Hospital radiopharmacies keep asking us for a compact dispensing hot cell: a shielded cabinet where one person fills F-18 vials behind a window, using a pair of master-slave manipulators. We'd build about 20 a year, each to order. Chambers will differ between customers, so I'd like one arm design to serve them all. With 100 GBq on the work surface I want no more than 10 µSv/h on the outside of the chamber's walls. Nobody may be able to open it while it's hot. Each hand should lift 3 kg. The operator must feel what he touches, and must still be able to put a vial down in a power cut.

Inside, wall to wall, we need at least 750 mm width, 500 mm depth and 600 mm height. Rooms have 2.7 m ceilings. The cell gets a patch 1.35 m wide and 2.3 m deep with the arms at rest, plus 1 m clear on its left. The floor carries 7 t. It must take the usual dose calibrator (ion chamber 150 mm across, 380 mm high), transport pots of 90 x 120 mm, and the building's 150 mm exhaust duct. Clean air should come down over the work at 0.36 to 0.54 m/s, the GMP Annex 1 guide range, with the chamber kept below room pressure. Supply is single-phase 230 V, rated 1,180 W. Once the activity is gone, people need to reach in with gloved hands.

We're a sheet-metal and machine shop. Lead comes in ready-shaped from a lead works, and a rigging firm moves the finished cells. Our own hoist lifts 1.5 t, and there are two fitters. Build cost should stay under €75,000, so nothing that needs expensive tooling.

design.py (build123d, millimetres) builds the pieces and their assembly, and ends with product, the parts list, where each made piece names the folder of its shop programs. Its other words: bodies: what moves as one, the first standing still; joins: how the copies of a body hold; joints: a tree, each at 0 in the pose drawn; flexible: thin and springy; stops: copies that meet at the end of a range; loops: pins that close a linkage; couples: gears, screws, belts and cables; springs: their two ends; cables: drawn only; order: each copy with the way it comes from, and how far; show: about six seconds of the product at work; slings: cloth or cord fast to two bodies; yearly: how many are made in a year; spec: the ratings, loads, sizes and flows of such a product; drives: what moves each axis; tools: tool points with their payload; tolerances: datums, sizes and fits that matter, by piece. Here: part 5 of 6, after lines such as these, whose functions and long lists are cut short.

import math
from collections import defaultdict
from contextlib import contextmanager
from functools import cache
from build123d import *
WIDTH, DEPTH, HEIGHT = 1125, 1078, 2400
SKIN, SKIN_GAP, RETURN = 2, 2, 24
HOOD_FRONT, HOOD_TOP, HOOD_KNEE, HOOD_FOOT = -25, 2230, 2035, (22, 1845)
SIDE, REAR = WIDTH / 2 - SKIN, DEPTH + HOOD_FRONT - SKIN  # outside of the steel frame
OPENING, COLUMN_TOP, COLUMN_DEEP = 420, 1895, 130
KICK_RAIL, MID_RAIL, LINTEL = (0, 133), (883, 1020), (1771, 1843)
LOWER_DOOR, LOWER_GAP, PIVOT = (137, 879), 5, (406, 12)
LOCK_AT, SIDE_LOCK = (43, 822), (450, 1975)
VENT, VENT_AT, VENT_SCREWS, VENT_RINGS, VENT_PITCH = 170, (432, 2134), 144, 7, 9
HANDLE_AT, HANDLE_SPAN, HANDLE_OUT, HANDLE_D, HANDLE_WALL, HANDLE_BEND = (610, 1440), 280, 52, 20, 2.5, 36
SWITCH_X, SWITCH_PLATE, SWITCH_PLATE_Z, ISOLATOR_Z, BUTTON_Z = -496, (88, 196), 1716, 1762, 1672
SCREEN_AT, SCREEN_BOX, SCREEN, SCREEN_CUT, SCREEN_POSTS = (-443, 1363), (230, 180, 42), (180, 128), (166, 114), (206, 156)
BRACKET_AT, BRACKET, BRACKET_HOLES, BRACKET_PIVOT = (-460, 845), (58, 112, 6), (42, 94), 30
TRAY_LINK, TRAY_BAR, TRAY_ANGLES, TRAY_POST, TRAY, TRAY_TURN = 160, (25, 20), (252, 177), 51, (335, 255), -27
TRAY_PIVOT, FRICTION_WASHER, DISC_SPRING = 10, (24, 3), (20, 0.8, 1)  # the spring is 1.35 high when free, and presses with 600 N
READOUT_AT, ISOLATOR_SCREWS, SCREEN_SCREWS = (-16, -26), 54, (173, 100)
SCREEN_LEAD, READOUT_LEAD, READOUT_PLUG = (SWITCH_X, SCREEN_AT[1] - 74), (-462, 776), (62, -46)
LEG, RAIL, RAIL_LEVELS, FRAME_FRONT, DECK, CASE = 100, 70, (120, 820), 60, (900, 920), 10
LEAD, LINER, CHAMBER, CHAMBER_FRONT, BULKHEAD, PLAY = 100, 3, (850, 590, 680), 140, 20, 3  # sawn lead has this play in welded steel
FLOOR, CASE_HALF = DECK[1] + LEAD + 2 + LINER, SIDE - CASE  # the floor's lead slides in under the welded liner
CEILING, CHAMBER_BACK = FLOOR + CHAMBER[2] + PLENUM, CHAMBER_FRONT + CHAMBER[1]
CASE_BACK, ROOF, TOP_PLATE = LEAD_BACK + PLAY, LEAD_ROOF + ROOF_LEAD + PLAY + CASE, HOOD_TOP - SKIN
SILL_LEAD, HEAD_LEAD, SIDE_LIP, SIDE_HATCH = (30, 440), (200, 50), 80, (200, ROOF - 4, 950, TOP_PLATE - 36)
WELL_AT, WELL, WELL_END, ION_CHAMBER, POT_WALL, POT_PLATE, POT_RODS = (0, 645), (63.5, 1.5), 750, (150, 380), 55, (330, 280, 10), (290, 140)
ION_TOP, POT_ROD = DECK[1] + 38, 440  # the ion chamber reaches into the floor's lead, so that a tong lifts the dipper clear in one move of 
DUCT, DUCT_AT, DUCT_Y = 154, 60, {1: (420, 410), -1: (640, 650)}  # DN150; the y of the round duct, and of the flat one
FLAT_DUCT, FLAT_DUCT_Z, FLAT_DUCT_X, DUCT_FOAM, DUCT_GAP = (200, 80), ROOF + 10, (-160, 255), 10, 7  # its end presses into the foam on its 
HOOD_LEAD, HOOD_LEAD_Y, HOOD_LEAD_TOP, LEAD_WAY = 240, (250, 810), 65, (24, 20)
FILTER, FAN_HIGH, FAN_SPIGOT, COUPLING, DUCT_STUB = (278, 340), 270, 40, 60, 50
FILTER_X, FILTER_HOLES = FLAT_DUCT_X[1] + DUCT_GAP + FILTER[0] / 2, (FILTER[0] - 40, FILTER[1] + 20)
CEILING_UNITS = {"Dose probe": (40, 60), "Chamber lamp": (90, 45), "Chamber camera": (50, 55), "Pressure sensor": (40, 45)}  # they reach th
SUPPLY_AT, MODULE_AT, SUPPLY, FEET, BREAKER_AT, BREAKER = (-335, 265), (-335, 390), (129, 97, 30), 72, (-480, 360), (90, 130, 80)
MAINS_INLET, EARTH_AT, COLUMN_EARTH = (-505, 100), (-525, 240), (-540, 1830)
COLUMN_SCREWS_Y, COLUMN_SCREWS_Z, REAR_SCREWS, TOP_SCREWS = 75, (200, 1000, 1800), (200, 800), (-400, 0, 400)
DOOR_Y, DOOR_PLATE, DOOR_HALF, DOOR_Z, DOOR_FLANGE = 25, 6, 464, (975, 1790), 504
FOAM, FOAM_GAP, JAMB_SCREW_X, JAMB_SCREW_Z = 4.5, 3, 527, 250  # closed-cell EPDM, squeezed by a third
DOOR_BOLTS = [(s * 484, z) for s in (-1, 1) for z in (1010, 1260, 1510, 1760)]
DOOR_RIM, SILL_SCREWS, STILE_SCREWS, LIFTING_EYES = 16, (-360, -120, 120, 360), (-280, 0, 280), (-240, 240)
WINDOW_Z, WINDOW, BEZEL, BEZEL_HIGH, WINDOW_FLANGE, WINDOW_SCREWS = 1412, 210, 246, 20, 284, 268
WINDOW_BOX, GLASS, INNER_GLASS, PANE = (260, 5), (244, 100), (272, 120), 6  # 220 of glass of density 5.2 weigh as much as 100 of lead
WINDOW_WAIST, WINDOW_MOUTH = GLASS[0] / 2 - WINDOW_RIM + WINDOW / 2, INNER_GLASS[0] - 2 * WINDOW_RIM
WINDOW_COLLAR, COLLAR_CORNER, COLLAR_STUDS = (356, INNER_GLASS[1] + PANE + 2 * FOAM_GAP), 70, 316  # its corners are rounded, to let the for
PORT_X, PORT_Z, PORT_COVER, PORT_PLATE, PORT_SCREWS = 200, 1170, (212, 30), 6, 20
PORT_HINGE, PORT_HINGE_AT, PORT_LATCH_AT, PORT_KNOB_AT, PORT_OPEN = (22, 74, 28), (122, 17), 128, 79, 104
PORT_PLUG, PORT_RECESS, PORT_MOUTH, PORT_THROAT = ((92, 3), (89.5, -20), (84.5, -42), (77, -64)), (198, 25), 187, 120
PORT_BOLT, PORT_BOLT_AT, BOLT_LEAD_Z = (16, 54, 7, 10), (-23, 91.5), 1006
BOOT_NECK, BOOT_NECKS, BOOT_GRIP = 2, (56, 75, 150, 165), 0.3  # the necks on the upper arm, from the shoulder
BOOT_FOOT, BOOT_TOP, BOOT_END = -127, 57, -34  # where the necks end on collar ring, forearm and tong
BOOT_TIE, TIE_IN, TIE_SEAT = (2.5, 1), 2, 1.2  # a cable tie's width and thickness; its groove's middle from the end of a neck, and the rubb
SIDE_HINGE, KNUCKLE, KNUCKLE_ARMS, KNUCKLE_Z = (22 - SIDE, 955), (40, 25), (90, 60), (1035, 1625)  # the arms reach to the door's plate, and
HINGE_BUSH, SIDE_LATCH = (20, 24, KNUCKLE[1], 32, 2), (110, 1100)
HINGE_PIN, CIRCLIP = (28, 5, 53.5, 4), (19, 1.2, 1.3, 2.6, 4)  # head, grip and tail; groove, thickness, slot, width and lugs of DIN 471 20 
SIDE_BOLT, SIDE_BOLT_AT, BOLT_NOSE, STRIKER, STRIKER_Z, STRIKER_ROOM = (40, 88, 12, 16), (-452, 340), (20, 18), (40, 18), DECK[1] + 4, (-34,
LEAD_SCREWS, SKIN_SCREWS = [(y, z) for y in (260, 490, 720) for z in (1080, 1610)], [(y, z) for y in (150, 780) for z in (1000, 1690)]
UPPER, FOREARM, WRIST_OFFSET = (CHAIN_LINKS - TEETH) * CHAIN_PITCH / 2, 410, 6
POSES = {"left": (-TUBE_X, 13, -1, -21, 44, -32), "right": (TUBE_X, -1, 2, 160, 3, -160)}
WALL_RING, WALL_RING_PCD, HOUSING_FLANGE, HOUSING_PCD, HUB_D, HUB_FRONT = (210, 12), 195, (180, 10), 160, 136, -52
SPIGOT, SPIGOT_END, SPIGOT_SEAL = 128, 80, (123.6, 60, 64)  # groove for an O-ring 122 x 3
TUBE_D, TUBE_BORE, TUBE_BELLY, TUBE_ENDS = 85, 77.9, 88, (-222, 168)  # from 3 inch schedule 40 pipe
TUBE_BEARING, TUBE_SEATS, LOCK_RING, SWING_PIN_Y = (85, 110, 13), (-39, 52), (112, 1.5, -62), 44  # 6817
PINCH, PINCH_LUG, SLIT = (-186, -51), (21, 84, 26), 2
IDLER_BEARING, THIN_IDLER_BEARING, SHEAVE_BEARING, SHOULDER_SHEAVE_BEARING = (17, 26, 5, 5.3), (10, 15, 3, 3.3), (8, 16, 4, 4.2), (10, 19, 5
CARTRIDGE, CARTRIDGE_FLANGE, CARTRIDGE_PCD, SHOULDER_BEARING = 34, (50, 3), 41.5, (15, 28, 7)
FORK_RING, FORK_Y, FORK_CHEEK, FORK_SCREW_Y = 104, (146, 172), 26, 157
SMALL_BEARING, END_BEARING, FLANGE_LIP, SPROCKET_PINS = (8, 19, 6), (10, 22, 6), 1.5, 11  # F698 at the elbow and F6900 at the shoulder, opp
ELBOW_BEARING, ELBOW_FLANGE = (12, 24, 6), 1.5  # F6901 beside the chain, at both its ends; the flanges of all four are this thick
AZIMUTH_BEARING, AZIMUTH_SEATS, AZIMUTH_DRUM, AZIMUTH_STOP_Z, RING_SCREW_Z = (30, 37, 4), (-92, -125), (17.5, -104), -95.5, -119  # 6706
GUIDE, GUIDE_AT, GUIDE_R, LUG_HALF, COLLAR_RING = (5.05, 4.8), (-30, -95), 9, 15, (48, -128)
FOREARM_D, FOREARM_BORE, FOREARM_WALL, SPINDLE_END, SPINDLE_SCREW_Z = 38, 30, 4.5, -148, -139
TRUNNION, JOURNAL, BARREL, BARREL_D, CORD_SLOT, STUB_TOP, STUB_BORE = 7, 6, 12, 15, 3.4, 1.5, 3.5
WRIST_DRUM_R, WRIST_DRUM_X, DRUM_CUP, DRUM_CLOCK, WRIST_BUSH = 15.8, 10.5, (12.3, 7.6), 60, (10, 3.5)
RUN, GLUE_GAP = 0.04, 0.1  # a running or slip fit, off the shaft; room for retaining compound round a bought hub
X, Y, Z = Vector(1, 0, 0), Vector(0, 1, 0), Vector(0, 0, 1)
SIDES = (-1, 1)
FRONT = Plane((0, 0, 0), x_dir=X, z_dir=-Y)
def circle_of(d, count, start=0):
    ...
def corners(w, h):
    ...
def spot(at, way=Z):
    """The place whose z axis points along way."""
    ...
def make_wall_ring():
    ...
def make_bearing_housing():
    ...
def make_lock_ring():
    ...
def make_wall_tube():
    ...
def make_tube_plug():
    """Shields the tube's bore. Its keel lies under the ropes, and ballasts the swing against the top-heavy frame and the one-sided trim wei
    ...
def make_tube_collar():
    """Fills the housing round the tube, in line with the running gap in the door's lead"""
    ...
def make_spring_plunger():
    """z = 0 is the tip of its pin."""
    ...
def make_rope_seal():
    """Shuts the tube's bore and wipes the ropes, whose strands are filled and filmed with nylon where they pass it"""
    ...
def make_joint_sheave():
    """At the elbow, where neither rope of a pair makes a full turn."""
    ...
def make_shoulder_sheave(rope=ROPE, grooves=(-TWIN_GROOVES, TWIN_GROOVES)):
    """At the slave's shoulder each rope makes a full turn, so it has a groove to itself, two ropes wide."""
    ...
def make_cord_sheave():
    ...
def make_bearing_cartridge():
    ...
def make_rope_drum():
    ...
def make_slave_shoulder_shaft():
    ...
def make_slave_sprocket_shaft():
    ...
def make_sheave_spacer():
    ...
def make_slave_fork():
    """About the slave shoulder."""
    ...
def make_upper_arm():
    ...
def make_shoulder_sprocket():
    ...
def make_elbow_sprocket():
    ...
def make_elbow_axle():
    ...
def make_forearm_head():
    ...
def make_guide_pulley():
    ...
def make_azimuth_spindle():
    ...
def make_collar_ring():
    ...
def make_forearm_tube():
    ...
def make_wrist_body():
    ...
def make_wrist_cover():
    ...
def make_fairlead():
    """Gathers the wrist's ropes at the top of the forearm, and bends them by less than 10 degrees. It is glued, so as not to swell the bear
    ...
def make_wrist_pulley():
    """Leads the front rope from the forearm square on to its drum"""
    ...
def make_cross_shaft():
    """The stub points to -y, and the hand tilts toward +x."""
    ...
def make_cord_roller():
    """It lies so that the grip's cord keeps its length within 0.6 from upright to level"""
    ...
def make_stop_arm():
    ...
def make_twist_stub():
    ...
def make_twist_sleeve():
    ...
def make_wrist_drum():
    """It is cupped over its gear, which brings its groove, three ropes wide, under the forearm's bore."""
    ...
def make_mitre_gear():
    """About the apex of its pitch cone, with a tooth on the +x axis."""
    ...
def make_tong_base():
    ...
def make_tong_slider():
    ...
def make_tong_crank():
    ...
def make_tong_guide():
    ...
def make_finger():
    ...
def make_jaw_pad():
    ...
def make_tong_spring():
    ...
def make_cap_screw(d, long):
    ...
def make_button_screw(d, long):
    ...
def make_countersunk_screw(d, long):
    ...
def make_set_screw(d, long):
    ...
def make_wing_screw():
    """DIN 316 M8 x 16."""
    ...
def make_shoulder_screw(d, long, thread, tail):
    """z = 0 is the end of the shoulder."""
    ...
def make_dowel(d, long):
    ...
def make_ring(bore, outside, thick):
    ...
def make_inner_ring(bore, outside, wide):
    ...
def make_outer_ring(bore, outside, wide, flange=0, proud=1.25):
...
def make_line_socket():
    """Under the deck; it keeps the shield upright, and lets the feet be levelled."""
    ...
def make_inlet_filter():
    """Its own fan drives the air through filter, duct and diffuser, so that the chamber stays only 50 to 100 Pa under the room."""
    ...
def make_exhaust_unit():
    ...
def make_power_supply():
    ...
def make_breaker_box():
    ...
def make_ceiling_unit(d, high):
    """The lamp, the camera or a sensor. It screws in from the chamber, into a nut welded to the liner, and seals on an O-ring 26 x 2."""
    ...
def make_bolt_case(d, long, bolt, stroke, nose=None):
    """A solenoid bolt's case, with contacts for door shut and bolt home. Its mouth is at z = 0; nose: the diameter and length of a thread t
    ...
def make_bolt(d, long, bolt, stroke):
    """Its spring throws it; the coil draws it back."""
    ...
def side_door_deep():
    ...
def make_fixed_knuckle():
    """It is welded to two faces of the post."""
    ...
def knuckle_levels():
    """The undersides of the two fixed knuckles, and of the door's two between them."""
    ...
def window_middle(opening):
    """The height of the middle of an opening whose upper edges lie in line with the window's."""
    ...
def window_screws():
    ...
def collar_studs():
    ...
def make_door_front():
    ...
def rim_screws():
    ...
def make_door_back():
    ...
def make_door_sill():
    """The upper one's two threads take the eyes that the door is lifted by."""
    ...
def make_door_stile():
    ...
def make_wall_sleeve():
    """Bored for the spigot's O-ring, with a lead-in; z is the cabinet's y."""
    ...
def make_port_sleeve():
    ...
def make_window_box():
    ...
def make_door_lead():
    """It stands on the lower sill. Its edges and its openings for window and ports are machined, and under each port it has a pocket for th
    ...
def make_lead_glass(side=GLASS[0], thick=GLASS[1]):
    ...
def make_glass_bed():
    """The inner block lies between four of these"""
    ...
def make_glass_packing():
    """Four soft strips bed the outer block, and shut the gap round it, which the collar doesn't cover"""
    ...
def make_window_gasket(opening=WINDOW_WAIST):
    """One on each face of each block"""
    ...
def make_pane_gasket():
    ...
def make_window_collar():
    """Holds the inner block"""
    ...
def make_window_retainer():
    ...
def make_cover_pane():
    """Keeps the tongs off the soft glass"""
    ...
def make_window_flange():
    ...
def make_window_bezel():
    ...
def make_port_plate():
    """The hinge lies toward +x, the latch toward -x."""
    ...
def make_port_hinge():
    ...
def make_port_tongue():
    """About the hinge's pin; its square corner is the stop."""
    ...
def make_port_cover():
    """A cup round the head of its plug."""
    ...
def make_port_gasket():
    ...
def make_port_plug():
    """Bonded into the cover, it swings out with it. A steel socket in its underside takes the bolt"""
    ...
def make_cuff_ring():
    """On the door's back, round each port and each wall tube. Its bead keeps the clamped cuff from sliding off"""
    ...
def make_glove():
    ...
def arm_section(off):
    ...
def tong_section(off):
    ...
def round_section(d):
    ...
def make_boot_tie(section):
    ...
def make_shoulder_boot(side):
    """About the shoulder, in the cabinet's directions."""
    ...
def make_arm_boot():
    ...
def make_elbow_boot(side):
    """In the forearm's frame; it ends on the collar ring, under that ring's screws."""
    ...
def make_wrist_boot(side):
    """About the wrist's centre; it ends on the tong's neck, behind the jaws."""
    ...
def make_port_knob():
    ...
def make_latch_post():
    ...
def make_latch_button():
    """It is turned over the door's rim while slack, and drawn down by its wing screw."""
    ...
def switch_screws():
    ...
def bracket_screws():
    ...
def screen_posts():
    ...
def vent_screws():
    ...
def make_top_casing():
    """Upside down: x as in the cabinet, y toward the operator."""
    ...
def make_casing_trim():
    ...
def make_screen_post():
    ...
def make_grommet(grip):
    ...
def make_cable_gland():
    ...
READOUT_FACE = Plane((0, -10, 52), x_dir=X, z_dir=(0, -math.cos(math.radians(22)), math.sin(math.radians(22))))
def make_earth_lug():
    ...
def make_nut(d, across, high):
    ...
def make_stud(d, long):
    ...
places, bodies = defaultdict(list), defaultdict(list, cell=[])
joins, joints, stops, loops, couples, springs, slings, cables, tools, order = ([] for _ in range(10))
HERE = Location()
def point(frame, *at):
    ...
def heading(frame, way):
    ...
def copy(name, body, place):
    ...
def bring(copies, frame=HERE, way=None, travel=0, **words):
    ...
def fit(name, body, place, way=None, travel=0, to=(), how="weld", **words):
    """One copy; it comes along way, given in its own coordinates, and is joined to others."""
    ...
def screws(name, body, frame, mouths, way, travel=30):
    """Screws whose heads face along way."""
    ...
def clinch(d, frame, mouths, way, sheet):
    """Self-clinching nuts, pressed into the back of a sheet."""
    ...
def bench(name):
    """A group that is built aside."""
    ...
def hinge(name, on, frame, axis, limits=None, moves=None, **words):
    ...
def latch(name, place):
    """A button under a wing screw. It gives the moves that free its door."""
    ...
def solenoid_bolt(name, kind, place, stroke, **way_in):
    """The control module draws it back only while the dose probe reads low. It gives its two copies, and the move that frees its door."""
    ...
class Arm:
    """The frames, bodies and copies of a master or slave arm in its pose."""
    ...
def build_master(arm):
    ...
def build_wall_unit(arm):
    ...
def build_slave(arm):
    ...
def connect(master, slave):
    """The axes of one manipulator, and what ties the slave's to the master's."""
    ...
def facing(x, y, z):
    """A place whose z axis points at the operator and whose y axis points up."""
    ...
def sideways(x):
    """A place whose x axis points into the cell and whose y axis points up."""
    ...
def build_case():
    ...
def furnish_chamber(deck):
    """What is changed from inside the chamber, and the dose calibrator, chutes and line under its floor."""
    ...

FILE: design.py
def build_window(back):
    """Two blocks of glass: one in the door, and a larger one in a collar on its back."""
    behind = lambda opening, y: spot((0, y, window_middle(opening)), Y) * Rot(0, 0, 45)
    outer, inner = facing(0, back, WINDOW_Z) * Rot(0, 0, 45), behind(WINDOW_MOUTH, back + DOOR_PLATE)
    blocks = (("Lead glass", "Glass packing", outer, GLASS, behind(WINDOW_WAIST, back - FOAM_GAP), "Window gasket"),
              ("Inner lead glass", "Glass bed", inner, INNER_GLASS, behind(WINDOW_WAIST, back + DOOR_PLATE + FOAM_GAP - FOAM), "Pane gasket"))
    for name, bed, place, (side, thick), waist, gasket in blocks:
        if place is inner:
            fit("Window collar", "cell", inner, Z, 160)
        with bench(name.lower()) as block:
            glass = fit(name, "cell", place * Pos(0, 0, FOAM_GAP))
            fit("Window gasket", "cell", waist, Z if place is outer else -Z, 10, glass, "glue")
            fit(gasket, "cell", place * Pos(0, 0, FOAM_GAP + thick), Z, 10, glass, "glue")
            for way in (X, -X, Y, -Y):
                fit(bed, "cell", place * Plane(way * side / 2 + Z * (FOAM_GAP + thick / 2), x_dir=way.cross(Z), z_dir=way).location, Z, 10, glass, "glue")
        bring(block, place, Z, thick + 20)
    fit("Cover pane", "cell", inner * Pos(0, 0, WINDOW_COLLAR[1] - PANE), Z, 12)
    fit("Window retainer", "cell", inner * Pos(0, 0, WINDOW_COLLAR[1]), Z, 25)
    screws("Nut M10", "cell", inner, [(u, v, WINDOW_COLLAR[1] + LINER) for u, v in circle_of(COLLAR_STUDS, 4)], Z, 25)
    with bench("window frame") as frame:
        flange = fit("Window flange", "cell", facing(0, DOOR_Y, WINDOW_Z))
        fit("Window bezel", "cell", facing(0, DOOR_Y - 6, WINDOW_Z), Z, 10, flange)
    bring(frame, HERE, -Y, 10)
    screws("Button screw M4x10", "cell", HERE, [(x, DOOR_Y - 6, WINDOW_Z + z) for x, z in window_screws()], -Y)


def hang_port(name, port, block, sleeve):
    """The cover carries its plug, 25 kg of lead, on an upright pin. Its bolt drops into the door's lead from inside the port, and is bedded in sealant."""
    upright, (depth, r), (_, long, _, stroke) = facing(*port.position), PORT_BOLT_AT, PORT_BOLT
    case, bolt, unlocked = solenoid_bolt(name, "Port bolt", upright * spot((0, -r, depth), Y), stroke, path=[[0, 0, long + 10], [0, -50, 0]])
    joins.append([case, sleeve, "glue"])
    axis, up = port * Pos(PORT_HINGE_AT[0], 0, PORT_HINGE_AT[1]), 1 if heading(port, Y)[2] > 0 else -1
    with bench(f"{name} lid") as lid:
        cover = fit("Port cover", name, port)
        fit("Port tongue", name, axis, X, 10, cover)
    with bench(f"{name} cover") as whole:
        bring(lid)
        fit("Port knob", name, port * Pos(-PORT_KNOB_AT, 0, PORT_COVER[1]), Z, 15)
        screws("Countersunk screw M6x16", name, port, [(-PORT_KNOB_AT, 0, PORT_RECESS[1] + 0.25)], -Z, 40)
        fit("Port plug", name, upright, -Z, 30, cover, "glue")
        fit("Port gasket", name, port * Pos(0, 0, FOAM_GAP - FOAM), -Z, 100, cover, "glue")
    bring(whole, HERE, -Y, 130, aside={bolt: [0, 0, -stroke]})
    fit("Dowel 8x70", "cell", axis * spot((0, -35, 0), Y), Z * up, 76, block, "press")
    screws("Set screw M5x8", "cell", axis, [(0, up * (PORT_HINGE[1] + 40) / 4, 12)], Z, 12)
    hinge(name, "cell", axis, Y, (0, PORT_OPEN), after=unlocked | latch(name, port * Pos(-PORT_LATCH_AT, 0, PORT_COVER[1])))


def fit_boots(arm, ring):
    """They are drawn on over the tong, the shoulder's first, and each neck is tied."""
    c, side = arm.copies, arm.name.split()[0].title()
    shoulder = fit(f"{side} shoulder boot", "cell", arm.shoulder, to=ring, how="press", along=c["upper"])
    fit("Arm boot", arm("shoulder"), arm.upper, to=c["upper"], how="press", along=c["upper"])
    elbow = fit(f"{side} elbow boot", arm("elbow"), arm.elbow, to=c["collar"], how="press", along=c["collar"])
    wrist = fit(f"{side} wrist boot", arm("azimuth"), arm.wrist, to=c["forearm"], how="press", along=c["forearm"])
    for name, link, place, boot in (("Arm tie", "shoulder", arm.upper * Pos(0, BOOT_NECKS[1] - TIE_IN) * FRONT.location, shoulder), ("Arm tie", "shoulder", arm.upper * Pos(0, BOOT_NECKS[2] + TIE_IN) * FRONT.location, elbow),
                                    ("Collar tie", "elbow", arm.elbow * Pos(0, 0, BOOT_FOOT + TIE_IN), elbow), ("Forearm tie", "azimuth", arm.wrist * Pos(0, -WRIST_OFFSET, BOOT_TOP - TIE_IN), wrist),
                                    ("Tong tie", "twist", arm.twist * Pos(0, 0, BOOT_END + TIE_IN), wrist)):
        fit(name, arm(link), place, to=boot, how="clamp", in_place="tied")
    slings.extend([[shoulder, "cell", arm("shoulder")], [elbow, arm("elbow"), arm("shoulder")], [wrist, arm("azimuth"), arm("twist")]])
    return shoulder


def build_door(slaves, deck, bulkhead, roof):
    back, inside = DOOR_Y + DOOR_PLATE + LEAD, DOOR_Y + DOOR_PLATE
    ports = {f"{name} port": facing(s * PORT_X, DOOR_Y - PORT_PLATE, PORT_Z) * Rot(0, 0, 90 - 90 * s) for name, s in zip(POSES, SIDES)}
    units = [(arm, build_wall_unit(arm), build_slave(arm)) for arm in slaves]
    with bench("shield door") as door:  # it stays bolted on: the chamber is loaded and cleaned, and the slaves are serviced, through the side door
        front = fit("Door front", "cell", facing(0, inside, 0))
        fit("Window box", "cell", facing(0, back, WINDOW_Z) * Rot(0, 0, 45), -Z, 10, front)
        sleeves = {arm: fit("Wall sleeve", "cell", arm.tube * spot((0, 0, 0), Y), Z, 10, front) for arm in slaves} | {name: fit("Port sleeve", "cell", facing(*port.position), -Z, 10, front) for name, port in ports.items()}
        sills = [fit("Door sill", "cell", Pos(0, inside + LEAD / 2, z), Y, 10, front) for z in (DOOR_Z[0], DOOR_Z[1] - DOOR_RIM)]
        for x in (-DOOR_HALF, DOOR_HALF - DOOR_RIM):
            fit("Door stile", "cell", Pos(x, inside + LEAD / 2, sum(DOOR_Z) / 2) * Rot(0, 90, 0), Y, 110, [front, *sills])
        blocks = {}
        for name, port in ports.items():
            plate = fit("Port plate", "cell", port * Pos(0, 0, -PORT_PLATE), Z, 10, front)
            screws("Button screw M5x10", "cell", port, [(-PORT_LATCH_AT, s * PORT_SCREWS, 0) for s in SIDES], Z, 14)
            fit("Latch post", "cell", port * Pos(-PORT_LATCH_AT, 0, 0), Z, 10, plate)
            blocks[name] = fit("Port hinge", "cell", port * Pos(PORT_HINGE_AT[0], 0, 0), Z, 10, plate)
        screws("Door grommet", "cell", HERE, [(s * PORT_X, inside - SKIN, BOLT_LEAD_Z) for s in SIDES], -Y, 10)
        fit("Door lead", "cell", facing(0, back, 0), -Z, LEAD + 10, sills[0], "rests")
        with bench("studded back") as studded:
            plate = fit("Door back", "cell", facing(0, back + DOOR_PLATE, 0), to=sleeves.values(), how="glue")  # bedded in sealant, as are its screws
            joins.extend([stud, plate, "weld"] for stud in screws("Collar stud", "cell", HERE, [(x, back + 1, z) for x, z in collar_studs()], Y, 10))
            cuffs = {key: spot((place.position.X, back + DOOR_PLATE, place.position.Z), Y) for key, place in (ports | {arm: arm.tube for arm in slaves}).items()}
            rings = {key: fit("Cuff ring", "cell", place, Z, 10, plate) for key, place in cuffs.items()}
        bring(studded, HERE, Y, 10)
        screws("Countersunk screw M6x16", "cell", HERE, [(x, back + DOOR_PLATE - 0.25, z) for x, z in rim_screws()], Y, 20)
        build_window(back)
        for name, port in ports.items():
            hang_port(name, port, blocks[name], sleeves[name])
            fit("Duct clip", "cell", cuffs[name] * Pos(0, 0, 0.5), Z, 30, fit("Glove", "cell", cuffs[name], Z, 20, rings[name], "press"), "clamp")
        for arm, unit, slave in units:
            along = arm.tube * spot((0, 0, 0), Y)
            fit("Wall ring", "cell", along, -Z, 10)
            screws("Cap screw M5x12", "cell", along, [(x, y, DOOR_Y - WALL_RING[1] + 5) for x, y in circle_of(WALL_RING_PCD, 6, 30)], -Z)
            bring(unit, HERE, -Y, 170)
            screws("Cap screw M8x16", "cell", along, [(x, y, DOOR_Y - WALL_RING[1] - HOUSING_FLANGE[1] + 4) for x, y in circle_of(HOUSING_PCD, 6)], -Z)
            clip = fit("Duct clip", "cell", cuffs[arm] * Pos(0, 0, 0.5), Z, 40)  # slack, until the boot's cuff is under it
            bring(slave, HERE, Y, 30)
            for s in SIDES:
                screws("Fork screw", arm.carrier, arm.tube, [(s * (TUBE_D - 2.5 * RUN) / 2, FORK_SCREW_Y, 0)], X * s, 22)
            joins.append([clip, fit_boots(arm, rings[arm]), "clamp"])
    joins.extend([washer, bulkhead, "weld"] for washer in screws("Door washer", "cell", HERE, [(x, CHAMBER_FRONT, z) for x, z in DOOR_BOLTS], -Y, 10))
    fit("Door gasket", "cell", facing(0, CHAMBER_FRONT, 0), Z, 10, bulkhead, "glue")
    fit("Sill lead", "cell", Pos(0, 0, DECK[1]), -Y, 140, deck, "rests")
    bring(door, HERE, -Y, 700)
    screws("Cap screw M12x25", "cell", HERE, [(x, back, z) for x, z in DOOR_BOLTS], -Y, 40)
    jambs = [fit(name, "cell", HERE, -Y, 130) for name in ("Left jamb lead", "Jamb lead")]
    screws("Cap screw M8x90", "cell", HERE, [(x, FRAME_FRONT, z) for x, z in jamb_screws()], -Y, 100)
    fit("Head lead", "cell", Pos(0, 0, ROOF), to=[*jambs, roof], how="rests", path=[[0, 0, 8], [0, -200, 0]])

def build_side_door(post):
    """It weighs 490 kg, and swings on two bronze bushes with 40 N at its handle."""
    name, (low, high), inside = "side door", KNUCKLE_Z, sideways(-CASE_HALF)
    fit("Hinge strip", "cell", sideways(-WIDTH / 2), -Z, 50)
    with bench("side door skin") as skin:
        fit("Side handle", name, spot((-WIDTH / 2, *HANDLE_AT), -X) * Rot(0, 0, 90), Z, 10, fit("Side door skin", name, sideways(-WIDTH / 2)))
    with bench(name) as door:
        leaf = fit("Side door plate", name, sideways(-SIDE))
        fit("Door striker", name, Pos(*SIDE_BOLT_AT, STRIKER_Z), X, 20, leaf)
        eyes = [fit("Door knuckle", name, Pos(*SIDE_HINGE, z), X, 20, leaf) for z in knuckle_levels()[1]]
        for eye, z, way in zip(eyes, KNUCKLE_Z, (Z, -Z)):
            fit("Hinge bush", name, spot((*SIDE_HINGE, z), way), -Z, 30, eye, "press")
        lead = fit("Side door lead", name, inside, Z, 10)
        screws("Countersunk screw M12x30", name, HERE, [(0.25 - SIDE, y, z) for y, z in LEAD_SCREWS], -X, 35)
        face = fit("Side door face", name, inside * Pos(0, 0, side_door_deep()), Z, 10, lead, "glue")
        fit("Side door gasket", name, inside * Pos(0, 0, side_door_deep() + LINER), Z, 10, face, "glue")
        bring(skin, HERE, -X, 70)
        screws("Button screw M4x8", name, HERE, [(-WIDTH / 2, y, z) for y, z in SKIN_SCREWS], -X, 12)
    bring(door, HERE, -X, 100, turn={"at": [*SIDE_HINGE, low], "axis": [0, 0, -1], "angle": 89})
    (*_, grip, tail), (_, thick, slot, *_) = HINGE_PIN, CIRCLIP
    for z, eye in zip((knuckle_levels()[0][0] + grip - 0.5, knuckle_levels()[0][1] + KNUCKLE[1]), ("Fixed knuckle-1", "Fixed knuckle-2")):
        pin = fit("Hinge pin", "cell", Pos(*SIDE_HINGE, z), to=eye, how="glue", path=[[0, 0, grip + slot + tail + 2], [5, 0, 0], [0, 150, 0]])
        fit("Hinge circlip", "cell", Pos(*SIDE_HINGE, z - grip - (slot + thick) / 2), -Z, 10, pin, "snap")
    *_, unlocked = solenoid_bolt(name, "Door bolt", Pos(*SIDE_BOLT_AT, DECK[0] + BOLT_NOSE[1]), SIDE_BOLT[3], way=-Z, travel=BOLT_NOSE[1] + SIDE_BOLT[3] + 5)
    hinge(name, "cell", Pos(*SIDE_HINGE, low), -Z, (0, 90), after=unlocked | latch(name, spot((-WIDTH / 2, *SIDE_LATCH), -X)))
    stops.append({"joint": name, "at": 90, "between": [eyes[0], post]})


def build_cladding(post):
    middle, low = (OPENING - LOWER_GAP + 1.5) / 2, sum(LOWER_DOOR) / 2
    with bench("right door") as right_door:
        lock = facing(LOCK_AT[0], 0, LOCK_AT[1])
        fit("Right door", "right door", spot((middle, 0, low), Y))
        barrel, wing = copy("Lock body", "right door", lock), copy("Lock wing", "lock", lock)
        bring([barrel, wing], lock, Z, 32)
        fit("Lock nut", "right door", lock * Pos(0, 0, -SKIN - 4), -Z, 28)
        fit("Lock tongue", "lock", lock, -Z, 6)
        screws("Button screw M5x10", "lock", lock, [(0, 0, -27)], -Z, 14)
    hinge("lock", "right door", lock, Z, holds_by=[barrel, wing])
    with bench("left door") as left_door:
        leaf = fit("Left door", "left door", spot((-middle, 0, low), Y))
        fit("Door tab", "left door", spot((0, RETURN, low), Y), Z, 5, leaf)
    for s, name, first in ((1, "right door", {}), (-1, "left door", {"right door": 90})):
        hinge(name, "cell", Pos(s * PIVOT[0], PIVOT[1], low), Z * s, (0, 90), after={"lock": -90} | first)
    switch, button, box = facing(SWITCH_X, -SKIN, ISOLATOR_Z), facing(SWITCH_X, -SKIN, BUTTON_Z), facing(SCREEN_AT[0], 0, SCREEN_AT[1])
    with bench("switches") as switches:
        clinch(3, switch, [(x, y, -SKIN) for x, y in corners(ISOLATOR_SCREWS, ISOLATOR_SCREWS)], -Z, fit("Switch plate", "cell", facing(SWITCH_X, 0, SWITCH_PLATE_Z)))
        bring([copy("Isolator", "cell", switch), copy("Isolator knob", "cell", switch)], switch, Z, 70)
        screws("Button screw M3x8", "cell", switch, [(x, y, 4) for x, y in corners(ISOLATOR_SCREWS, ISOLATOR_SCREWS)], Z, 40)
        fit("Button guard", "cell", button, Z, 5)
        fit("Lit button", "cell", button, Z, 75)
        fit("Button nut", "cell", button * Pos(0, 0, -SKIN - 5), -Z, 50)
    with bench("screen") as screen:
        fit("Screen face", "cell", box * Pos(0, 0, SCREEN_BOX[2]))
        panel = [copy(name, "cell", box * Pos(0, 0, SCREEN_BOX[2] + SKIN)) for name in ("Touch screen", "Touch glass")]
        bring(panel, box, Z, 35)
        joins.append([*panel, "glue"])
        screws("Button screw M3x6", "cell", box, [(x, y, SCREEN_BOX[2]) for x, y in corners(*SCREEN_SCREWS)], -Z, 35)
    with bench("fascia") as fascia:
        kick = fit("Kick rail", "cell", Pos(0, 0, KICK_RAIL[0]))
        for s in SIDES:
            fit("Door pivot", "cell", Pos(s * PIVOT[0], PIVOT[1], KICK_RAIL[1]), Z, 10)
        fit("Door tab", "cell", spot((0, RETURN, LOWER_DOOR[0]), Y), Z, 5, kick)
        bring(left_door, HERE, Z, 12)
        bring(right_door, HERE, Z, 12)
        for s, name in ((-1, "left door"), (1, "right door")):
            fit("Door pivot", name, Pos(s * PIVOT[0], PIVOT[1], LOWER_DOOR[1]), Z, 10)
        mid = fit("Mid rail", "cell", Pos(0, 0, MID_RAIL[0]), Z, 25)
        control = fit("Control column", "cell", HERE, -X, 10, [kick, mid])
        lintel = fit("Lintel", "cell", Pos(0, 0, LINTEL[0]), X, 10, control)
        for s, upright in zip(SIDES, (control, fit("Plain column", "cell", HERE, X, 10, [kick, mid, lintel]))):
            fit("Column cap", "cell", Pos(s * (WIDTH / 2 + OPENING) / 2, (RETURN + SKIN) / 2, COLUMN_TOP), Z, 10, upright)
        clinch(4, HERE, [(x, SKIN, z) for x, z in switch_screws()], Y, control)
        stud = spot((COLUMN_EARTH[0], SKIN, COLUMN_EARTH[1]), Y)
        fit("Earth stud", "cell", stud, Z, 5, control)
        for name, z in (("Earth lug", 3), ("Toothed washer", 4), ("Nut M4", 4.5)):
            fit(name, "cell", stud * Pos(0, 0, z), Z, 12)
        bring(switches, HERE, -Y, 70)
        screws("Button screw M4x8", "cell", HERE, [(x, -SKIN, z) for x, z in switch_screws()], -Y, 10)
        fit("Screen box", "cell", box, Z, 5)
        for name, (x, z) in (("Wide grommet", SCREEN_LEAD), ("Grommet", READOUT_LEAD)):
            fit(name, "cell", facing(x, 0, z), Z, 10)
        bring([copy("Screen post", "cell", facing(x, -SKIN, z)) for x, z in screen_posts()], box, Z, 45)
        screws("Button screw M4x10", "cell", HERE, [(x, SKIN if k < 2 else 0, z) for k, (x, z) in enumerate(screen_posts())], Y, 14)
        bring(screen, box, Z, 35)
        screws("Button screw M4x8", "cell", HERE, [(x, -SCREEN_BOX[2] - SKIN, z) for x, z in screen_posts()], -Y, 12)
        fit("Backing plate", "cell", facing(BRACKET_AT[0], SKIN + 6, BRACKET_AT[1]), -Z, 30)
        fit("Tray bracket", "cell", facing(BRACKET_AT[0], 0, BRACKET_AT[1]), Z, 5)
        screws("Button screw M5x16", "cell", HERE, [(x, -BRACKET[2], z) for x, z in bracket_screws()], -Y, 20)
    bring(fascia, HERE, -Y, 380)
    with bench("hood") as hood:
        clinch(4, HERE, [(x, HOOD_FRONT + SKIN, z) for x, z in vent_screws()], Y, fit("Hood", "cell", HERE))
        for s in SIDES:
            fit("Vent grille", "cell", facing(s * VENT_AT[0], HOOD_FRONT, VENT_AT[1]), Z, 5)
        screws("Button screw M4x8", "cell", HERE, [(x, HOOD_FRONT - SKIN, z) for x, z in vent_screws()], -Y, 10)
    bring(hood, HERE, -Y, 60)
    build_side_door(post)
    fit("Rear panel", "cell", HERE, Y, 40)
    screws("Button screw M4x8", "cell", HERE, [(x, y, HOOD_TOP) for x, y in top_screws()], Z, 12)
    screws("Button screw M4x8", "cell", HERE, [(s * (SIDE - LEG / 2), REAR + SKIN, z) for s in SIDES for z in REAR_SCREWS], Y, 12)
    fit("Middle panel", "cell", sideways(SIDE), Z, 10)
    for s in SIDES:
        place = sideways(SIDE if s > 0 else -WIDTH / 2)
        fit("Lower panel", "cell", place, Z * s, 10)
        with bench(f"{'left' if s < 0 else 'right'} hatch") as hatch:
            fit("Upper panel", "cell", place)
            fit("Panel lock", "cell", spot((s * WIDTH / 2, *SIDE_LOCK), X * s), Z, 25)
            fit("Lock nut", "cell", spot((s * (SIDE - 4), *SIDE_LOCK), X * s), -Z, 20)
        bring(hatch, HERE, X * s, 25)
        screws("Button screw M4x8", "cell", HERE, [(s * WIDTH / 2, y, z) for y, z in side_screws(s)], X * s, 12)


def build_tray():
    """The arm swings on three shoulder screws, each tight on its shoulder, against 2 N m of friction from a disc spring; it is listed as fixed"""
    high, gap = TRAY_BAR[1], FRICTION_WASHER[1]
    first = Pos(BRACKET_AT[0], -BRACKET_PIVOT, BRACKET_AT[1] + high / 2 + gap) * Rot(0, 0, TRAY_ANGLES[0])
    second = first * Pos(TRAY_LINK, 0, high + gap) * Rot(0, 0, TRAY_ANGLES[1] - TRAY_ANGLES[0])
    post = second * Pos(TRAY_LINK, 0, high + gap) * Rot(0, 0, TRAY_TURN - TRAY_ANGLES[1])

    def pivot(face, long):
        """Washer, spring and screw, on the face of a link that looks along z."""
        fit("Friction washer", "cell", face, Z, 5)
        fit("Pivot spring", "cell", face * Pos(0, 0, gap), Z, 5)
        fit(f"Pivot screw 10x{long}", "cell", face * Pos(0, 0, gap + DISC_SPRING[2] - long), Z, long + 20)

    for link, long in ((first, 30), (second, 50)):
        fit("Friction washer", "cell", link * Pos(0, 0, -gap), Z, 5)
        fit("Tray link", "cell", link, Z, 5)
        pivot(link * Pos(0, 0, high), long)
    for name, z in (("Friction washer", 0), ("Pivot washer", gap), ("Lock nut M8", gap + 2)):
        fit(name, "cell", second * spot((0, 0, -gap - high - z), -Z), Z, 20)
    fit("Friction washer", "cell", post * Pos(0, 0, -gap), Z, 5)
    with bench("tray") as tray:
        plate = fit("Tray", "cell", post * Pos(0, 0, TRAY_POST))
        fit("Tray post", "cell", post, -Z, 10, plate)
    bring(tray, HERE, Z, 10)
    pivot(post * spot((0, 0, -gap - high), -Z), 30)
    place = post * Pos(*READOUT_AT, TRAY_POST + 3)
    readout = [copy(name, "cell", place) for name in ("Readout", "Readout glass")]
    bring(readout, HERE, Z, 10)
    joins.extend([[*readout, "glue"], [readout[0], plate, "rests"]])
    return place


def wire_cell(readout):
    """Each lead has all its cores in one sheath, and runs over the roof and down inside the control column; but for the readout's two"""
    lead = lambda d, colour, *points: cables.append({"d": d, "finish": f"{colour} rubber", "through": [["cell", [round(v, 2) for v in at], list(way)] for at, way in points]})
    (gx, gy), (bx, by), (ex, ez), (lug_x, lug_y), (rx, rz), x = MAINS_INLET, BREAKER_AT, COLUMN_EARTH, EARTH_AT, READOUT_LEAD, SWITCH_X
    poles, over, lids, (fan_x, fan_y) = ISOLATOR_Z + 23, ROOF + HEAD_LEAD[1], ROOF + SUPPLY[2], filter_at(-1)
    supply = lambda k, way=-Z: ((SUPPLY_AT[0] - 45 + 30 * k, SUPPLY_AT[1] - 20, lids), way)
    module = lambda k, way=-Z, row=0: ((MODULE_AT[0] - 50 + 20 * k, MODULE_AT[1] - 25 * row, lids), way)
    breaker = lambda k, high: ((bx + 16 * k, by - BREAKER[1] / 2, ROOF + high), Y)
    riser = lambda at, y, high: (((at, y, over - 30), Z), ((at, 110, over + high), Y))
    lead(9, "black", ((gx, gy, HEIGHT + 30), -Z), ((gx, gy, TOP_PLATE - 120), -Z), ((gx, 36, over + 60), -Z), ((gx, 36, poles), -Z))
    lead(3, "green", ((gx + 6, gy, TOP_PLATE - 120), -Z), ((gx + 45, lug_y, over + 40), -Z), ((lug_x + 40, lug_y, ROOF + 3), -X), ((lug_x + 16, lug_y, ROOF + 2.5), -X))
    lead(3, "green", ((lug_x + 16, lug_y, ROOF + 2.5), X), ((lug_x + 32, lug_y + 16, ROOF + 8), Y), breaker(-2, 14))
    lead(3, "green", ((ex, SKIN + 5.5, ez + 16), Z), ((ex - 4, 44, over + 2), Y + Z), ((ex - 4, 110, over + 10), Y), breaker(-2, 45))
    lead(7, "grey", ((x + 12, 36, poles), Z), *riser(x + 12, 36, 30), breaker(0, 60))
    lead(7, "grey", ((bx, by + BREAKER[1] / 2, ROOF + 55), Y), ((bx, fan_y - FILTER[1] / 2, ROOF + 55), Y))
    lead(7, "grey", ((bx + BREAKER[0] / 2, by - 40, ROOF + 65), X), ((SUPPLY_AT[0] - 45, SUPPLY_AT[1] + 20, ROOF + 65), -Y), supply(0))
    lead(4, "blue", ((x - 11, 36, BUTTON_Z), -X), ((x - 28, 36, BUTTON_Z + 20), Z), *riser(x - 28, 36, 20), ((SUPPLY_AT[0] - 60, 180, over + 14), X), supply(1))
    lead(4, "blue", supply(2, Z), ((SUPPLY_AT[0] + 10, SUPPLY_AT[1] + 50, lids + 30), Y), module(2))
    lead(4, "blue", ((SCREEN_LEAD[0], -26, SCREEN_AT[1] - SCREEN_CUT[1] / 2), -Z), ((SCREEN_LEAD[0], -8, SCREEN_LEAD[1]), Y), ((SCREEN_LEAD[0], 10, SCREEN_LEAD[1]), Y), ((x - 40, 46, SCREEN_AT[1] + 50), Z),
         *riser(x - 40, 46, 44), ((bx + 40, 260, over + 48), X + Y), ((MODULE_AT[0] - 50, MODULE_AT[1] - 40, lids + 45), Y), module(0))
    lead(4, "blue", module(1, Z), ((MODULE_AT[0] - 30, fan_y - FILTER[1] / 2, lids + 40), Y))
    hood = FLAT_DUCT_Z + FLAT_DUCT[1] + PLAY + HOOD_LEAD_TOP + 5
    to_inlet = lambda at, y: (((at, y, hood - 45), Z), ((at + 45, y, hood), X), ((FILTER_X - FILTER[0] / 2, y, hood), X))  # over the hood's lead
    lead(7, "grey", ((bx + BREAKER[0] / 2, by + 50, ROOF + 65), X), *to_inlet(bx + BREAKER[0] / 2 + 35, by + 50))
    lead(4, "blue", module(3, Z, 1), *to_inlet(*module(3, Z, 1)[0][:2]))
    (bolt_x, bolt_y), under, drop = SIDE_BOLT_AT, DECK[0] - 22, CASE_BACK + 90
    terminal = lambda k, way: ((bolt_x + SIDE_BOLT[0] / 2, bolt_y, under - 12 * k), way)
    lead(6, "blue", terminal(1, X), ((bolt_x + 55, bolt_y + 50, under - 12), Y), ((bolt_x + 55, drop - 50, under - 12), Y), ((bolt_x + 55, drop, DECK[1]), Z), ((bolt_x + 55, drop, ROOF), Z),
         ((fan_x + 110, CASE_BACK + BULKHEAD, ROOF + 120), X), ((-HOOD_LEAD - 10, fan_y + 150, ROOF + 120), -Y), ((-HOOD_LEAD - 10, fan_y - 180, ROOF + 120), -Y), module(3))
    for k, s in zip((0, 2), SIDES):  # on from the side door's bolt, under the deck and up behind the mid rail
        at, (depth, r) = s * PORT_X, PORT_BOLT_AT
        lead(4, "blue", terminal(k, X), ((at - 60, 240, under - 12 * k), X), ((at, 150, under), -Y), ((at, 60, under), -Y), ((at, 10, DECK[1] + 10), Z), ((at, 10, BOLT_LEAD_Z - 13), Z), ((at, DOOR_Y - 2, BOLT_LEAD_Z), Y),
             ((at, DOOR_Y + 4, BOLT_LEAD_Z), Y), ((at, DOOR_Y - PORT_PLATE - depth, PORT_Z - r - PORT_BOLT[1]), Z))
    starts = {"Dose probe": (module(5, Z), ((MODULE_AT[0] + 65, 330, lids + 34), -Y)), "Pressure sensor": (module(4, Z), ((MODULE_AT[0] + 55, 335, lids + 44), -Y)),
              "Chamber camera": (module(5, Z, 1), ((MODULE_AT[0] + 68, 320, lids + 24), -Y)),
              "Chamber lamp": (((x - 11, 22, BUTTON_Z), -X), ((x - 34, 26, BUTTON_Z + 24), Z), *riser(x - 34, 26, 22), ((SUPPLY_AT[0] - 40, 170, over + 26), X), ((-HOOD_LEAD - 22, 225, over + 22), Y))}
    for name, (lamp_x, lamp_y), off in zip(CEILING_UNITS, ceiling_units(), (0, -8, 4.5, 9)):  # under the hood's lead
        lane = [((-HOOD_LEAD - 20, lamp_y + off, ROOF + 36), -Z), ((2 - HOOD_LEAD, lamp_y + off, ROOF + 14), X), ((lamp_x - 60, lamp_y + off, ROOF + 14), X), ((lamp_x - 14, lamp_y, ROOF + 14), X)]
        lead(4, "blue", *starts[name], *lane, ((lamp_x, lamp_y, ROOF), -Z), ((lamp_x, lamp_y, CEILING + 10), -Z))
    back, across, plug = Vector(heading(readout, Y)), Vector(heading(readout, X)), READOUT_FACE.from_local_coords((118, *READOUT_PLUG))
    lead(6, "black", (point(readout, *plug), across), (point(readout, 135, 130, 55), back - Z * 0.6), (point(readout, 90, 190, -20), -Z), ((rx - 60, -62, rz + 40), -Z), ((rx + 2, -24, rz), Y), ((rx + 2, 10, rz), Y),
         ((x - 20, 44, rz + 40), Z - X), ((x - 50, 30, rz + 140), Z), *riser(x - 50, 30, 32), breaker(-1, 66))
    notch = (WELL_AT[0] - ION_CHAMBER[0] / 2, WELL_AT[1], DECK[0] - 8)
    lead(4, "white", (point(readout, 60, 140, 30), back), (point(readout, 70, 190, -20), -Z), ((rx - 70, -66, rz + 36), -Z), ((rx - 3.2, -26, rz), Y), ((rx - 3.2, 8, rz), Y), ((rx + 18, 70, rz - 14), Y), ((rx + 18, 170, rz - 14), Y),
         ((notch[0] - 120, *notch[1:]), X), (notch, X))


def build_cell():
    masters, slaves = ([Arm(side, role) for side in POSES] for role in ("master", "slave"))
    deck, bulkhead, roof, post = build_case()
    furnish_chamber(deck)
    build_door(slaves, deck, bulkhead, roof)
    build_cladding(post)
    for master, slave in zip(masters, slaves):
        bring(build_master(master), HERE, -Y, 80)
        screws("Cap screw M8x60", master.carrier, master.tube, [(44 - PINCH_LUG[1], *PINCH)], -X, 110)
        joins.append([master.copies["frame"], slave.copies["tube"], "clamp"])
        connect(master, slave)
    wire_cell(build_tray())


build_cell()

if __name__ == "__main__":
    assembly = Compound(children=[
        *[place * make_leg() for place in places["Leg"]],  # Leg
        *[place * make_foot_plate() for place in places["Foot plate"]],  # Foot plate
        *[place * make_levelling_foot() for place in places["Levelling foot"]],  # Levelling foot
        *[place * make_side_rail() for place in places["Side rail"]],  # Side rail
        *[place * make_cross_rail() for place in places["Cross rail"]],  # Cross rail
        *[place * make_deck() for place in places["Deck"]],  # Deck
        *[place * make_door_side_plate() for place in places["Door side plate"]],  # Door side plate
        *[place * make_side_plate() for place in places["Side plate"]],  # Side plate
        *[place * make_bulkhead() for place in places["Bulkhead"]],  # Bulkhead
        *[place * make_liner_wrap() for place in places["Liner wrap"]],  # Liner wrap
        *[place * make_liner_door_side() for place in places["Liner door side"]],  # Liner door side
        *[place * make_liner_side() for place in places["Liner side"]],  # Liner side
        *[place * make_air_duct() for place in places["Air duct"]],  # Air duct
        *[place * make_nut(20, 27, 7) for place in places["Weld nut"]],  # Weld nut
        *[place * make_screen_post() for place in places["Screen post"]],  # Screen post
        *[place * make_floor_lead() for place in places["Floor lead"]],  # Floor lead
        *[place * make_back_plate() for place in places["Back plate"]],  # Back plate
        *[place * make_cap_screw(8, 35) for place in places["Cap screw M8x35"]],  # Cap screw M8x35
        *[place * make_door_frame_lead() for place in places["Door frame lead"]],  # Door frame lead
        *[place * make_side_lead() for place in places["Side lead"]],  # Side lead
        *[place * make_back_lead() for place in places["Back lead"]],  # Back lead
        *[place * make_roof_lead() for place in places["Roof lead"]],  # Roof lead
        *[place * make_roof_plate() for place in places["Roof plate"]],  # Roof plate
        *[place * make_grommet(CASE) for place in places["Roof grommet"]],  # Roof grommet
        *[place * make_cap_screw(6, 20) for place in places["Cap screw M6x20"]],  # Cap screw M6x20
        *[place * make_duct_trough() for place in places["Duct trough"]],  # Duct trough
        *[place * make_duct_lid() for place in places["Duct lid"]],  # Duct lid
        *[place * make_hood_lead() for place in places["Hood lead"]],  # Hood lead
        *[place * make_power_supply() for place in places["Power supply"]],  # Power supply
        *[place * make_power_supply() for place in places["Control module"]],  # Control module
        *[place * make_breaker_box() for place in places["Breaker box"]],  # Breaker box
        *[place * make_button_screw(4, 8) for place in places["Button screw M4x8"]],  # Button screw M4x8
        *[place * make_earth_lug() for place in places["Earth lug"]],  # Earth lug
        *[place * make_ring(4.3, 8, 0.5) for place in places["Toothed washer"]],  # Toothed washer
        *[place * make_button_screw(4, 8) for place in places["Earth screw"]],  # Earth screw
        *[place * make_button_screw(4, 10) for place in places["Button screw M4x10"]],  # Button screw M4x10
        *[place * make_hinge_post() for place in places["Hinge post"]],  # Hinge post
        *[place * make_fixed_knuckle() for place in places["Fixed knuckle"]],  # Fixed knuckle
        *[place * make_top_plate() for place in places["Top plate"]],  # Top plate
        *[place * make_exhaust_unit() for place in places["Exhaust unit"]],  # Exhaust unit
        *[place * make_duct_gasket() for place in places["Duct gasket"]],  # Duct gasket
        *[place * make_cap_screw(6, 12) for place in places["Cap screw M6x12"]],  # Cap screw M6x12
        *[place * make_inlet_filter() for place in places["Inlet filter"]],  # Inlet filter
        *[place * make_duct_coupling() for place in places["Duct coupling"]],  # Duct coupling
        *[place * make_ring(DUCT + 7.6, DUCT + 9.2, 12) for place in places["Duct clip"]],  # Duct clip
        *[place * make_exhaust_duct() for place in places["Exhaust duct"]],  # Exhaust duct
        *[place * make_cable_gland() for place in places["Cable gland"]],  # Cable gland
        *[place * make_nut(20, 24, 4) for place in places["Gland nut"]],  # Gland nut
        *[place * make_top_casing() for place in places["Top casing"]],  # Top casing
        *[place * make_casing_trim() for place in places["Casing trim"]],  # Casing trim
        *[place * make_ceiling_unit(*CEILING_UNITS["Dose probe"]) for place in places["Dose probe"]],  # Dose probe
        *[place * make_o_ring(28, 2) for place in places["Lamp seal"]],  # Lamp seal
        *[place * make_ceiling_unit(*CEILING_UNITS["Chamber lamp"]) for place in places["Chamber lamp"]],  # Chamber lamp
        *[place * make_ceiling_unit(*CEILING_UNITS["Chamber camera"]) for place in places["Chamber camera"]],  # Chamber camera
        *[place * make_ceiling_unit(*CEILING_UNITS["Pressure sensor"]) for place in places["Pressure sensor"]],  # Pressure sensor
        *[place * make_diffuser() for place in places["Diffuser"]],  # Diffuser
        *[place * make_carbon_cassette() for place in places["Carbon cassette"]],  # Carbon cassette
        *[place * make_cassette_gasket() for place in places["Cassette gasket"]],  # Cassette gasket
        *[place * make_return_duct() for place in places["Return duct"]],  # Return duct
        *[place * make_return_cap() for place in places["Return cap"]],  # Return cap
        *[place * make_work_stand() for place in places["Work stand"]],  # Work stand
        *[place * make_stand_post() for place in places["Stand post"]],  # Stand post
        *[place * make_liner_post() for place in places["Liner post"]],  # Liner post
        *[place * make_chute_tube() for place in places["Chute tube"]],  # Chute tube
        *[place * make_chute_collar() for place in places["Chute collar"]],  # Chute collar
        *[place * make_chute_gasket() for place in places["Chute gasket"]],  # Chute gasket
        *[place * make_chute_stopper() for place in places["Chute stopper"]],  # Chute stopper
        *[place * make_pot_stirrup() for place in places["Pot stirrup"]],  # Pot stirrup
        *[place * make_transport_pot() for place in places["Transport pot"]],  # Transport pot
        *[place * make_line_tube() for place in places["Line tube"]],  # Line tube
        *[place * make_line_gland() for place in places["Line gland"]],  # Line gland
        *[place * make_line_shield() for place in places["Line shield"]],  # Line shield
        *[place * make_line_socket() for place in places["Line socket"]],  # Line socket
        *[place * make_well_tube() for place in places["Well tube"]],  # Well tube
        *[place * make_well_bottom() for place in places["Well bottom"]],  # Well bottom
        *[place * make_well_collar() for place in places["Well collar"]],  # Well collar
        *[place * make_dipper() for place in places["Dipper"]],  # Dipper
        *[place * make_stud(12, POT_ROD) for place in places["Pot rod"]],  # Pot rod
        *[place * make_pot_plate() for place in places["Pot plate"]],  # Pot plate
        *[place * make_well_pot() for place in places["Well pot"]],  # Well pot
        *[place * make_ion_chamber() for place in places["Ion chamber"]],  # Ion chamber
        *[place * make_nut(12, 18, 10.8) for place in places["Nut M12"]],  # Nut M12
        *[place * make_wall_tube() for place in places["Wall tube"]],  # Wall tube
        *[place * make_dowel(8, 14) for place in places["Dowel 8x14"]],  # Dowel 8x14
        *[place * make_tube_collar() for place in places["Tube collar"]],  # Tube collar
        *[place * make_tube_plug() for place in places["Tube plug"]],  # Tube plug
        *[place * make_rope_seal() for place in places["Rope seal"]],  # Rope seal
        *[place * make_inner_ring(*TUBE_BEARING) for place in places["Tube bearing inner ring"]],  # Tube bearing inner ring
        *[place * make_outer_ring(*TUBE_BEARING) for place in places["Tube bearing outer ring"]],  # Tube bearing outer ring
        *[place * make_bearing_housing() for place in places["Bearing housing"]],  # Bearing housing
        *[place * make_o_ring(TUBE_D + 2.6, 3) for place in places["Tube seal"]],  # Tube seal
        *[place * make_o_ring(SPIGOT_SEAL[0] + 2.4, 3) for place in places["Spigot seal"]],  # Spigot seal
        *[place * make_lock_ring() for place in places["Lock ring"]],  # Lock ring
        *[place * make_set_screw(8, 16) for place in places["Set screw M8x16"]],  # Set screw M8x16
        *[place * make_spring_plunger() for place in places["Swing plunger"]],  # Swing plunger
        *[place * make_cross_shaft() for place in places["Cross shaft"]],  # Cross shaft
        *[place * make_twist_stub() for place in places["Twist stub"]],  # Twist stub
        *[place * make_cord_roller() for place in places["Cord roller"]],  # Cord roller
        *[place * make_dowel(2.5, 12) for place in places["Dowel 2.5x12"]],  # Dowel 2.5x12
        *[place * make_mitre_gear() for place in places["Mitre gear"]],  # Mitre gear
        *[place * make_twist_sleeve() for place in places["Twist sleeve"]],  # Twist sleeve
        *[place * make_wrist_drum() for place in places["Wrist drum"]],  # Wrist drum
        *[place * make_e_clip() for place in places["Stub clip"]],  # Stub clip
        *[place * make_stop_arm() for place in places["Stop arm"]],  # Stop arm
        *[place * make_wrist_cover() for place in places["Wrist cover"]],  # Wrist cover
        *[place * make_ring(JOURNAL, *WRIST_BUSH) for place in places["Wrist bush"]],  # Wrist bush
        *[place * make_wrist_body() for place in places["Wrist body"]],  # Wrist body
        *[place * make_dowel(2, 8) for place in places["Dowel 2x8"]],  # Dowel 2x8
        *[place * make_dowel(4, 40) for place in places["Dowel 4x40"]],  # Dowel 4x40
        *[place * make_wrist_pulley() for place in places["Wrist pulley"]],  # Wrist pulley
        *[place * make_cap_screw(2.5, 25) for place in places["Cap screw M2.5x25"]],  # Cap screw M2.5x25
        *[place * make_tong_slider() for place in places["Tong slider"]],  # Tong slider
        *[place * make_tong_crank() for place in places["Tong crank"]],  # Tong crank
        *[place * make_dowel(3, 14) for place in places["Dowel 3x14"]],  # Dowel 3x14
        *[place * make_tong_base() for place in places["Tong base"]],  # Tong base
        *[place * make_tong_spring() for place in places["Tong spring"]],  # Tong spring
        *[place * make_tong_guide() for place in places["Tong guide"]],  # Tong guide
        *[place * make_dowel(3, 24) for place in places["Dowel 3x24"]],  # Dowel 3x24
        *[place * make_finger() for place in places["Finger"]],  # Finger
        *[place * make_jaw_pad() for place in places["Jaw pad"]],  # Jaw pad
        *[place * make_sheave_bearing(*SHEAVE_BEARING) for place in places["Sheave bearing"]],  # Sheave bearing
        *[place * make_joint_sheave() for place in places["Joint sheave"]],  # Joint sheave
        *[place * make_sheave_bearing(*SHOULDER_SHEAVE_BEARING) for place in places["Shoulder sheave bearing"]],  # Shoulder sheave bearing
        *[place * make_shoulder_sheave() for place in places["Shoulder sheave"]],  # Shoulder sheave
        *[place * make_cord_sheave() for place in places["Cord sheave"]],  # Cord sheave
        *[place * make_azimuth_spindle() for place in places["Azimuth spindle"]],  # Azimuth spindle
        *[place * make_dowel(3, 6) for place in places["Dowel 3x6"]],  # Dowel 3x6
        *[place * make_fairlead() for place in places["Fairlead"]],  # Fairlead
        *[place * make_inner_ring(*AZIMUTH_BEARING) for place in places["Azimuth bearing inner ring"]],  # Azimuth bearing inner ring

        *[place * make_outer_ring(*AZIMUTH_BEARING) for place in places["Azimuth bearing outer ring"]],  # Azimuth bearing outer ring
        *[place * make_forearm_head() for place in places["Forearm head"]],  # Forearm head
        *[place * make_button_screw(3, 6) for place in places["Stop screw"]],  # Stop screw
        *[place * make_collar_ring() for place in places["Collar ring"]],  # Collar ring
        *[place * make_forearm_tube() for place in places["Forearm tube"]],  # Forearm tube
        *[place * make_button_screw(3, 6) for place in places["Button screw M3x6"]],  # Button screw M3x6
        *[place * make_countersunk_screw(3, 8) for place in places["Countersunk screw M3x8"]],  # Countersunk screw M3x8
        *[place * make_guide_pulley() for place in places["Guide pulley"]],  # Guide pulley
        *[place * make_shoulder_screw(5, 5, 4, 6) for place in places["Pulley screw"]],  # Pulley screw
        *[place * make_elbow_sprocket() for place in places["Elbow sprocket"]],  # Elbow sprocket
        *[place * make_dowel(4, 10) for place in places["Dowel 4x10"]],  # Dowel 4x10
        *[place * make_set_screw(5, 6) for place in places["Set screw M5x6"]],  # Set screw M5x6
        *[place * make_upper_arm() for place in places["Upper arm"]],  # Upper arm
        *[place * make_inner_ring(*SMALL_BEARING) for place in places["Small arm bearing inner ring"]],  # Small arm bearing inner ring
        *[place * make_outer_ring(*SMALL_BEARING, ELBOW_FLANGE, FLANGE_LIP) for place in places["Small arm bearing outer ring"]],  # Small arm bearing outer ring
        *[place * make_inner_ring(*END_BEARING) for place in places["End bearing inner ring"]],  # End bearing inner ring
        *[place * make_outer_ring(*END_BEARING, ELBOW_FLANGE, FLANGE_LIP) for place in places["End bearing outer ring"]],  # End bearing outer ring
        *[place * make_elbow_axle() for place in places["Elbow axle"]],  # Elbow axle
        *[place * make_button_screw(5, 10) for place in places["Button screw M5x10"]],  # Button screw M5x10
        *[place * make_dowel(8, 12) for place in places["Dowel 8x12"]],  # Dowel 8x12
        *[place * make_inner_ring(*ELBOW_BEARING) for place in places["Large arm bearing inner ring"]],  # Large arm bearing inner ring
        *[place * make_outer_ring(*ELBOW_BEARING, ELBOW_FLANGE) for place in places["Large arm bearing outer ring"]],  # Large arm bearing outer ring
        *[place * make_inner_ring(*ELBOW_BEARING) for place in places["Elbow bearing inner ring"]],  # Elbow bearing inner ring
        *[place * make_outer_ring(*ELBOW_BEARING, ELBOW_FLANGE) for place in places["Elbow bearing outer ring"]],  # Elbow bearing outer ring
        *[place * make_shoulder_sprocket() for place in places["Shoulder sprocket"]],  # Shoulder sprocket
        *[place * make_sheave_spacer() for place in places["Sheave spacer"]],  # Sheave spacer
        *[place * make_chain() for place in places["Chain"]],  # Chain
        *[place * make_rope_drum() for place in places["Rope drum"]],  # Rope drum
        *[place * make_cap_screw(4, 12) for place in places["Cap screw M4x12"]],  # Cap screw M4x12
        *[place * make_slave_fork() for place in places["Slave fork"]],  # Slave fork
        *[place * make_slave_shoulder_shaft() for place in places["Slave shoulder shaft"]],  # Slave shoulder shaft
        *[place * make_set_screw(5, 8) for place in places["Set screw M5x8"]],  # Set screw M5x8
        *[place * make_bearing_cartridge() for place in places["Bearing cartridge"]],  # Bearing cartridge
        *[place * make_inner_ring(*SHOULDER_BEARING) for place in places["Shoulder bearing inner ring"]],  # Shoulder bearing inner ring
        *[place * make_outer_ring(*SHOULDER_BEARING) for place in places["Shoulder bearing outer ring"]],  # Shoulder bearing outer ring
        *[place * make_slave_sprocket_shaft() for place in places["Slave sprocket shaft"]],  # Slave sprocket shaft
        *[place * make_door_front() for place in places["Door front"]],  # Door front
        *[place * make_window_box() for place in places["Window box"]],  # Window box
        *[place * make_wall_sleeve() for place in places["Wall sleeve"]],  # Wall sleeve
        *[place * make_port_sleeve() for place in places["Port sleeve"]],  # Port sleeve
        *[place * make_door_sill() for place in places["Door sill"]],  # Door sill
        *[place * make_door_stile() for place in places["Door stile"]],  # Door stile
        *[place * make_port_plate() for place in places["Port plate"]],  # Port plate
        *[place * make_latch_post() for place in places["Latch post"]],  # Latch post
        *[place * make_port_hinge() for place in places["Port hinge"]],  # Port hinge
        *[place * make_door_lead() for place in places["Door lead"]],  # Door lead
        *[place * make_door_back() for place in places["Door back"]],  # Door back
        *[place * make_dowel(10, 155) for place in places["Collar stud"]],  # Collar stud
        *[place * make_countersunk_screw(6, 16) for place in places["Countersunk screw M6x16"]],  # Countersunk screw M6x16
        *[place * make_lead_glass() for place in places["Lead glass"]],  # Lead glass
        *[place * make_window_gasket() for place in places["Window gasket"]],  # Window gasket
        *[place * make_glass_bed() for place in places["Glass bed"]],  # Glass bed
        *[place * make_glass_packing() for place in places["Glass packing"]],  # Glass packing
        *[place * make_pane_gasket() for place in places["Pane gasket"]],  # Pane gasket
        *[place * make_window_collar() for place in places["Window collar"]],  # Window collar
        *[place * make_lead_glass(*INNER_GLASS) for place in places["Inner lead glass"]],  # Inner lead glass
        *[place * make_cover_pane() for place in places["Cover pane"]],  # Cover pane
        *[place * make_window_retainer() for place in places["Window retainer"]],  # Window retainer
        *[place * make_nut(10, 16, 8.4) for place in places["Nut M10"]],  # Nut M10
        *[place * make_window_flange() for place in places["Window flange"]],  # Window flange
        *[place * make_window_bezel() for place in places["Window bezel"]],  # Window bezel
        *[place * make_port_cover() for place in places["Port cover"]],  # Port cover
        *[place * make_port_tongue() for place in places["Port tongue"]],  # Port tongue
        *[place * make_port_knob() for place in places["Port knob"]],  # Port knob
        *[place * make_port_plug() for place in places["Port plug"]],  # Port plug
        *[place * make_port_gasket() for place in places["Port gasket"]],  # Port gasket
        *[place * make_bolt_case(*PORT_BOLT) for place in places["Port bolt case"]],  # Port bolt case
        *[place * make_bolt(*PORT_BOLT) for place in places["Port bolt"]],  # Port bolt
        *[place * make_grommet(DOOR_PLATE) for place in places["Door grommet"]],  # Door grommet
        *[place * make_cuff_ring() for place in places["Cuff ring"]],  # Cuff ring
        *[place * make_glove() for place in places["Glove"]],  # Glove
        *[place * make_shoulder_boot("left") for place in places["Left shoulder boot"]],  # Left shoulder boot
        *[place * make_shoulder_boot("right") for place in places["Right shoulder boot"]],  # Right shoulder boot
        *[place * make_elbow_boot("left") for place in places["Left elbow boot"]],  # Left elbow boot
        *[place * make_elbow_boot("right") for place in places["Right elbow boot"]],  # Right elbow boot
        *[place * make_wrist_boot("left") for place in places["Left wrist boot"]],  # Left wrist boot
        *[place * make_wrist_boot("right") for place in places["Right wrist boot"]],  # Right wrist boot
        *[place * make_arm_boot() for place in places["Arm boot"]],  # Arm boot
        *[place * make_boot_tie(arm_section) for place in places["Arm tie"]],  # Arm tie
        *[place * make_boot_tie(round_section(COLLAR_RING[0])) for place in places["Collar tie"]],  # Collar tie
        *[place * make_boot_tie(round_section(FOREARM_D)) for place in places["Forearm tie"]],  # Forearm tie
        *[place * make_boot_tie(tong_section) for place in places["Tong tie"]],  # Tong tie
        *[place * make_dowel(8, 70) for place in places["Dowel 8x70"]],  # Dowel 8x70
        *[place * make_latch_button() for place in places["Latch button"]],  # Latch button
        *[place * make_wing_screw() for place in places["Wing screw"]],  # Wing screw
        *[place * make_wall_ring() for place in places["Wall ring"]],  # Wall ring
        *[place * make_cap_screw(5, 12) for place in places["Cap screw M5x12"]],  # Cap screw M5x12
        *[place * make_cap_screw(8, 16) for place in places["Cap screw M8x16"]],  # Cap screw M8x16
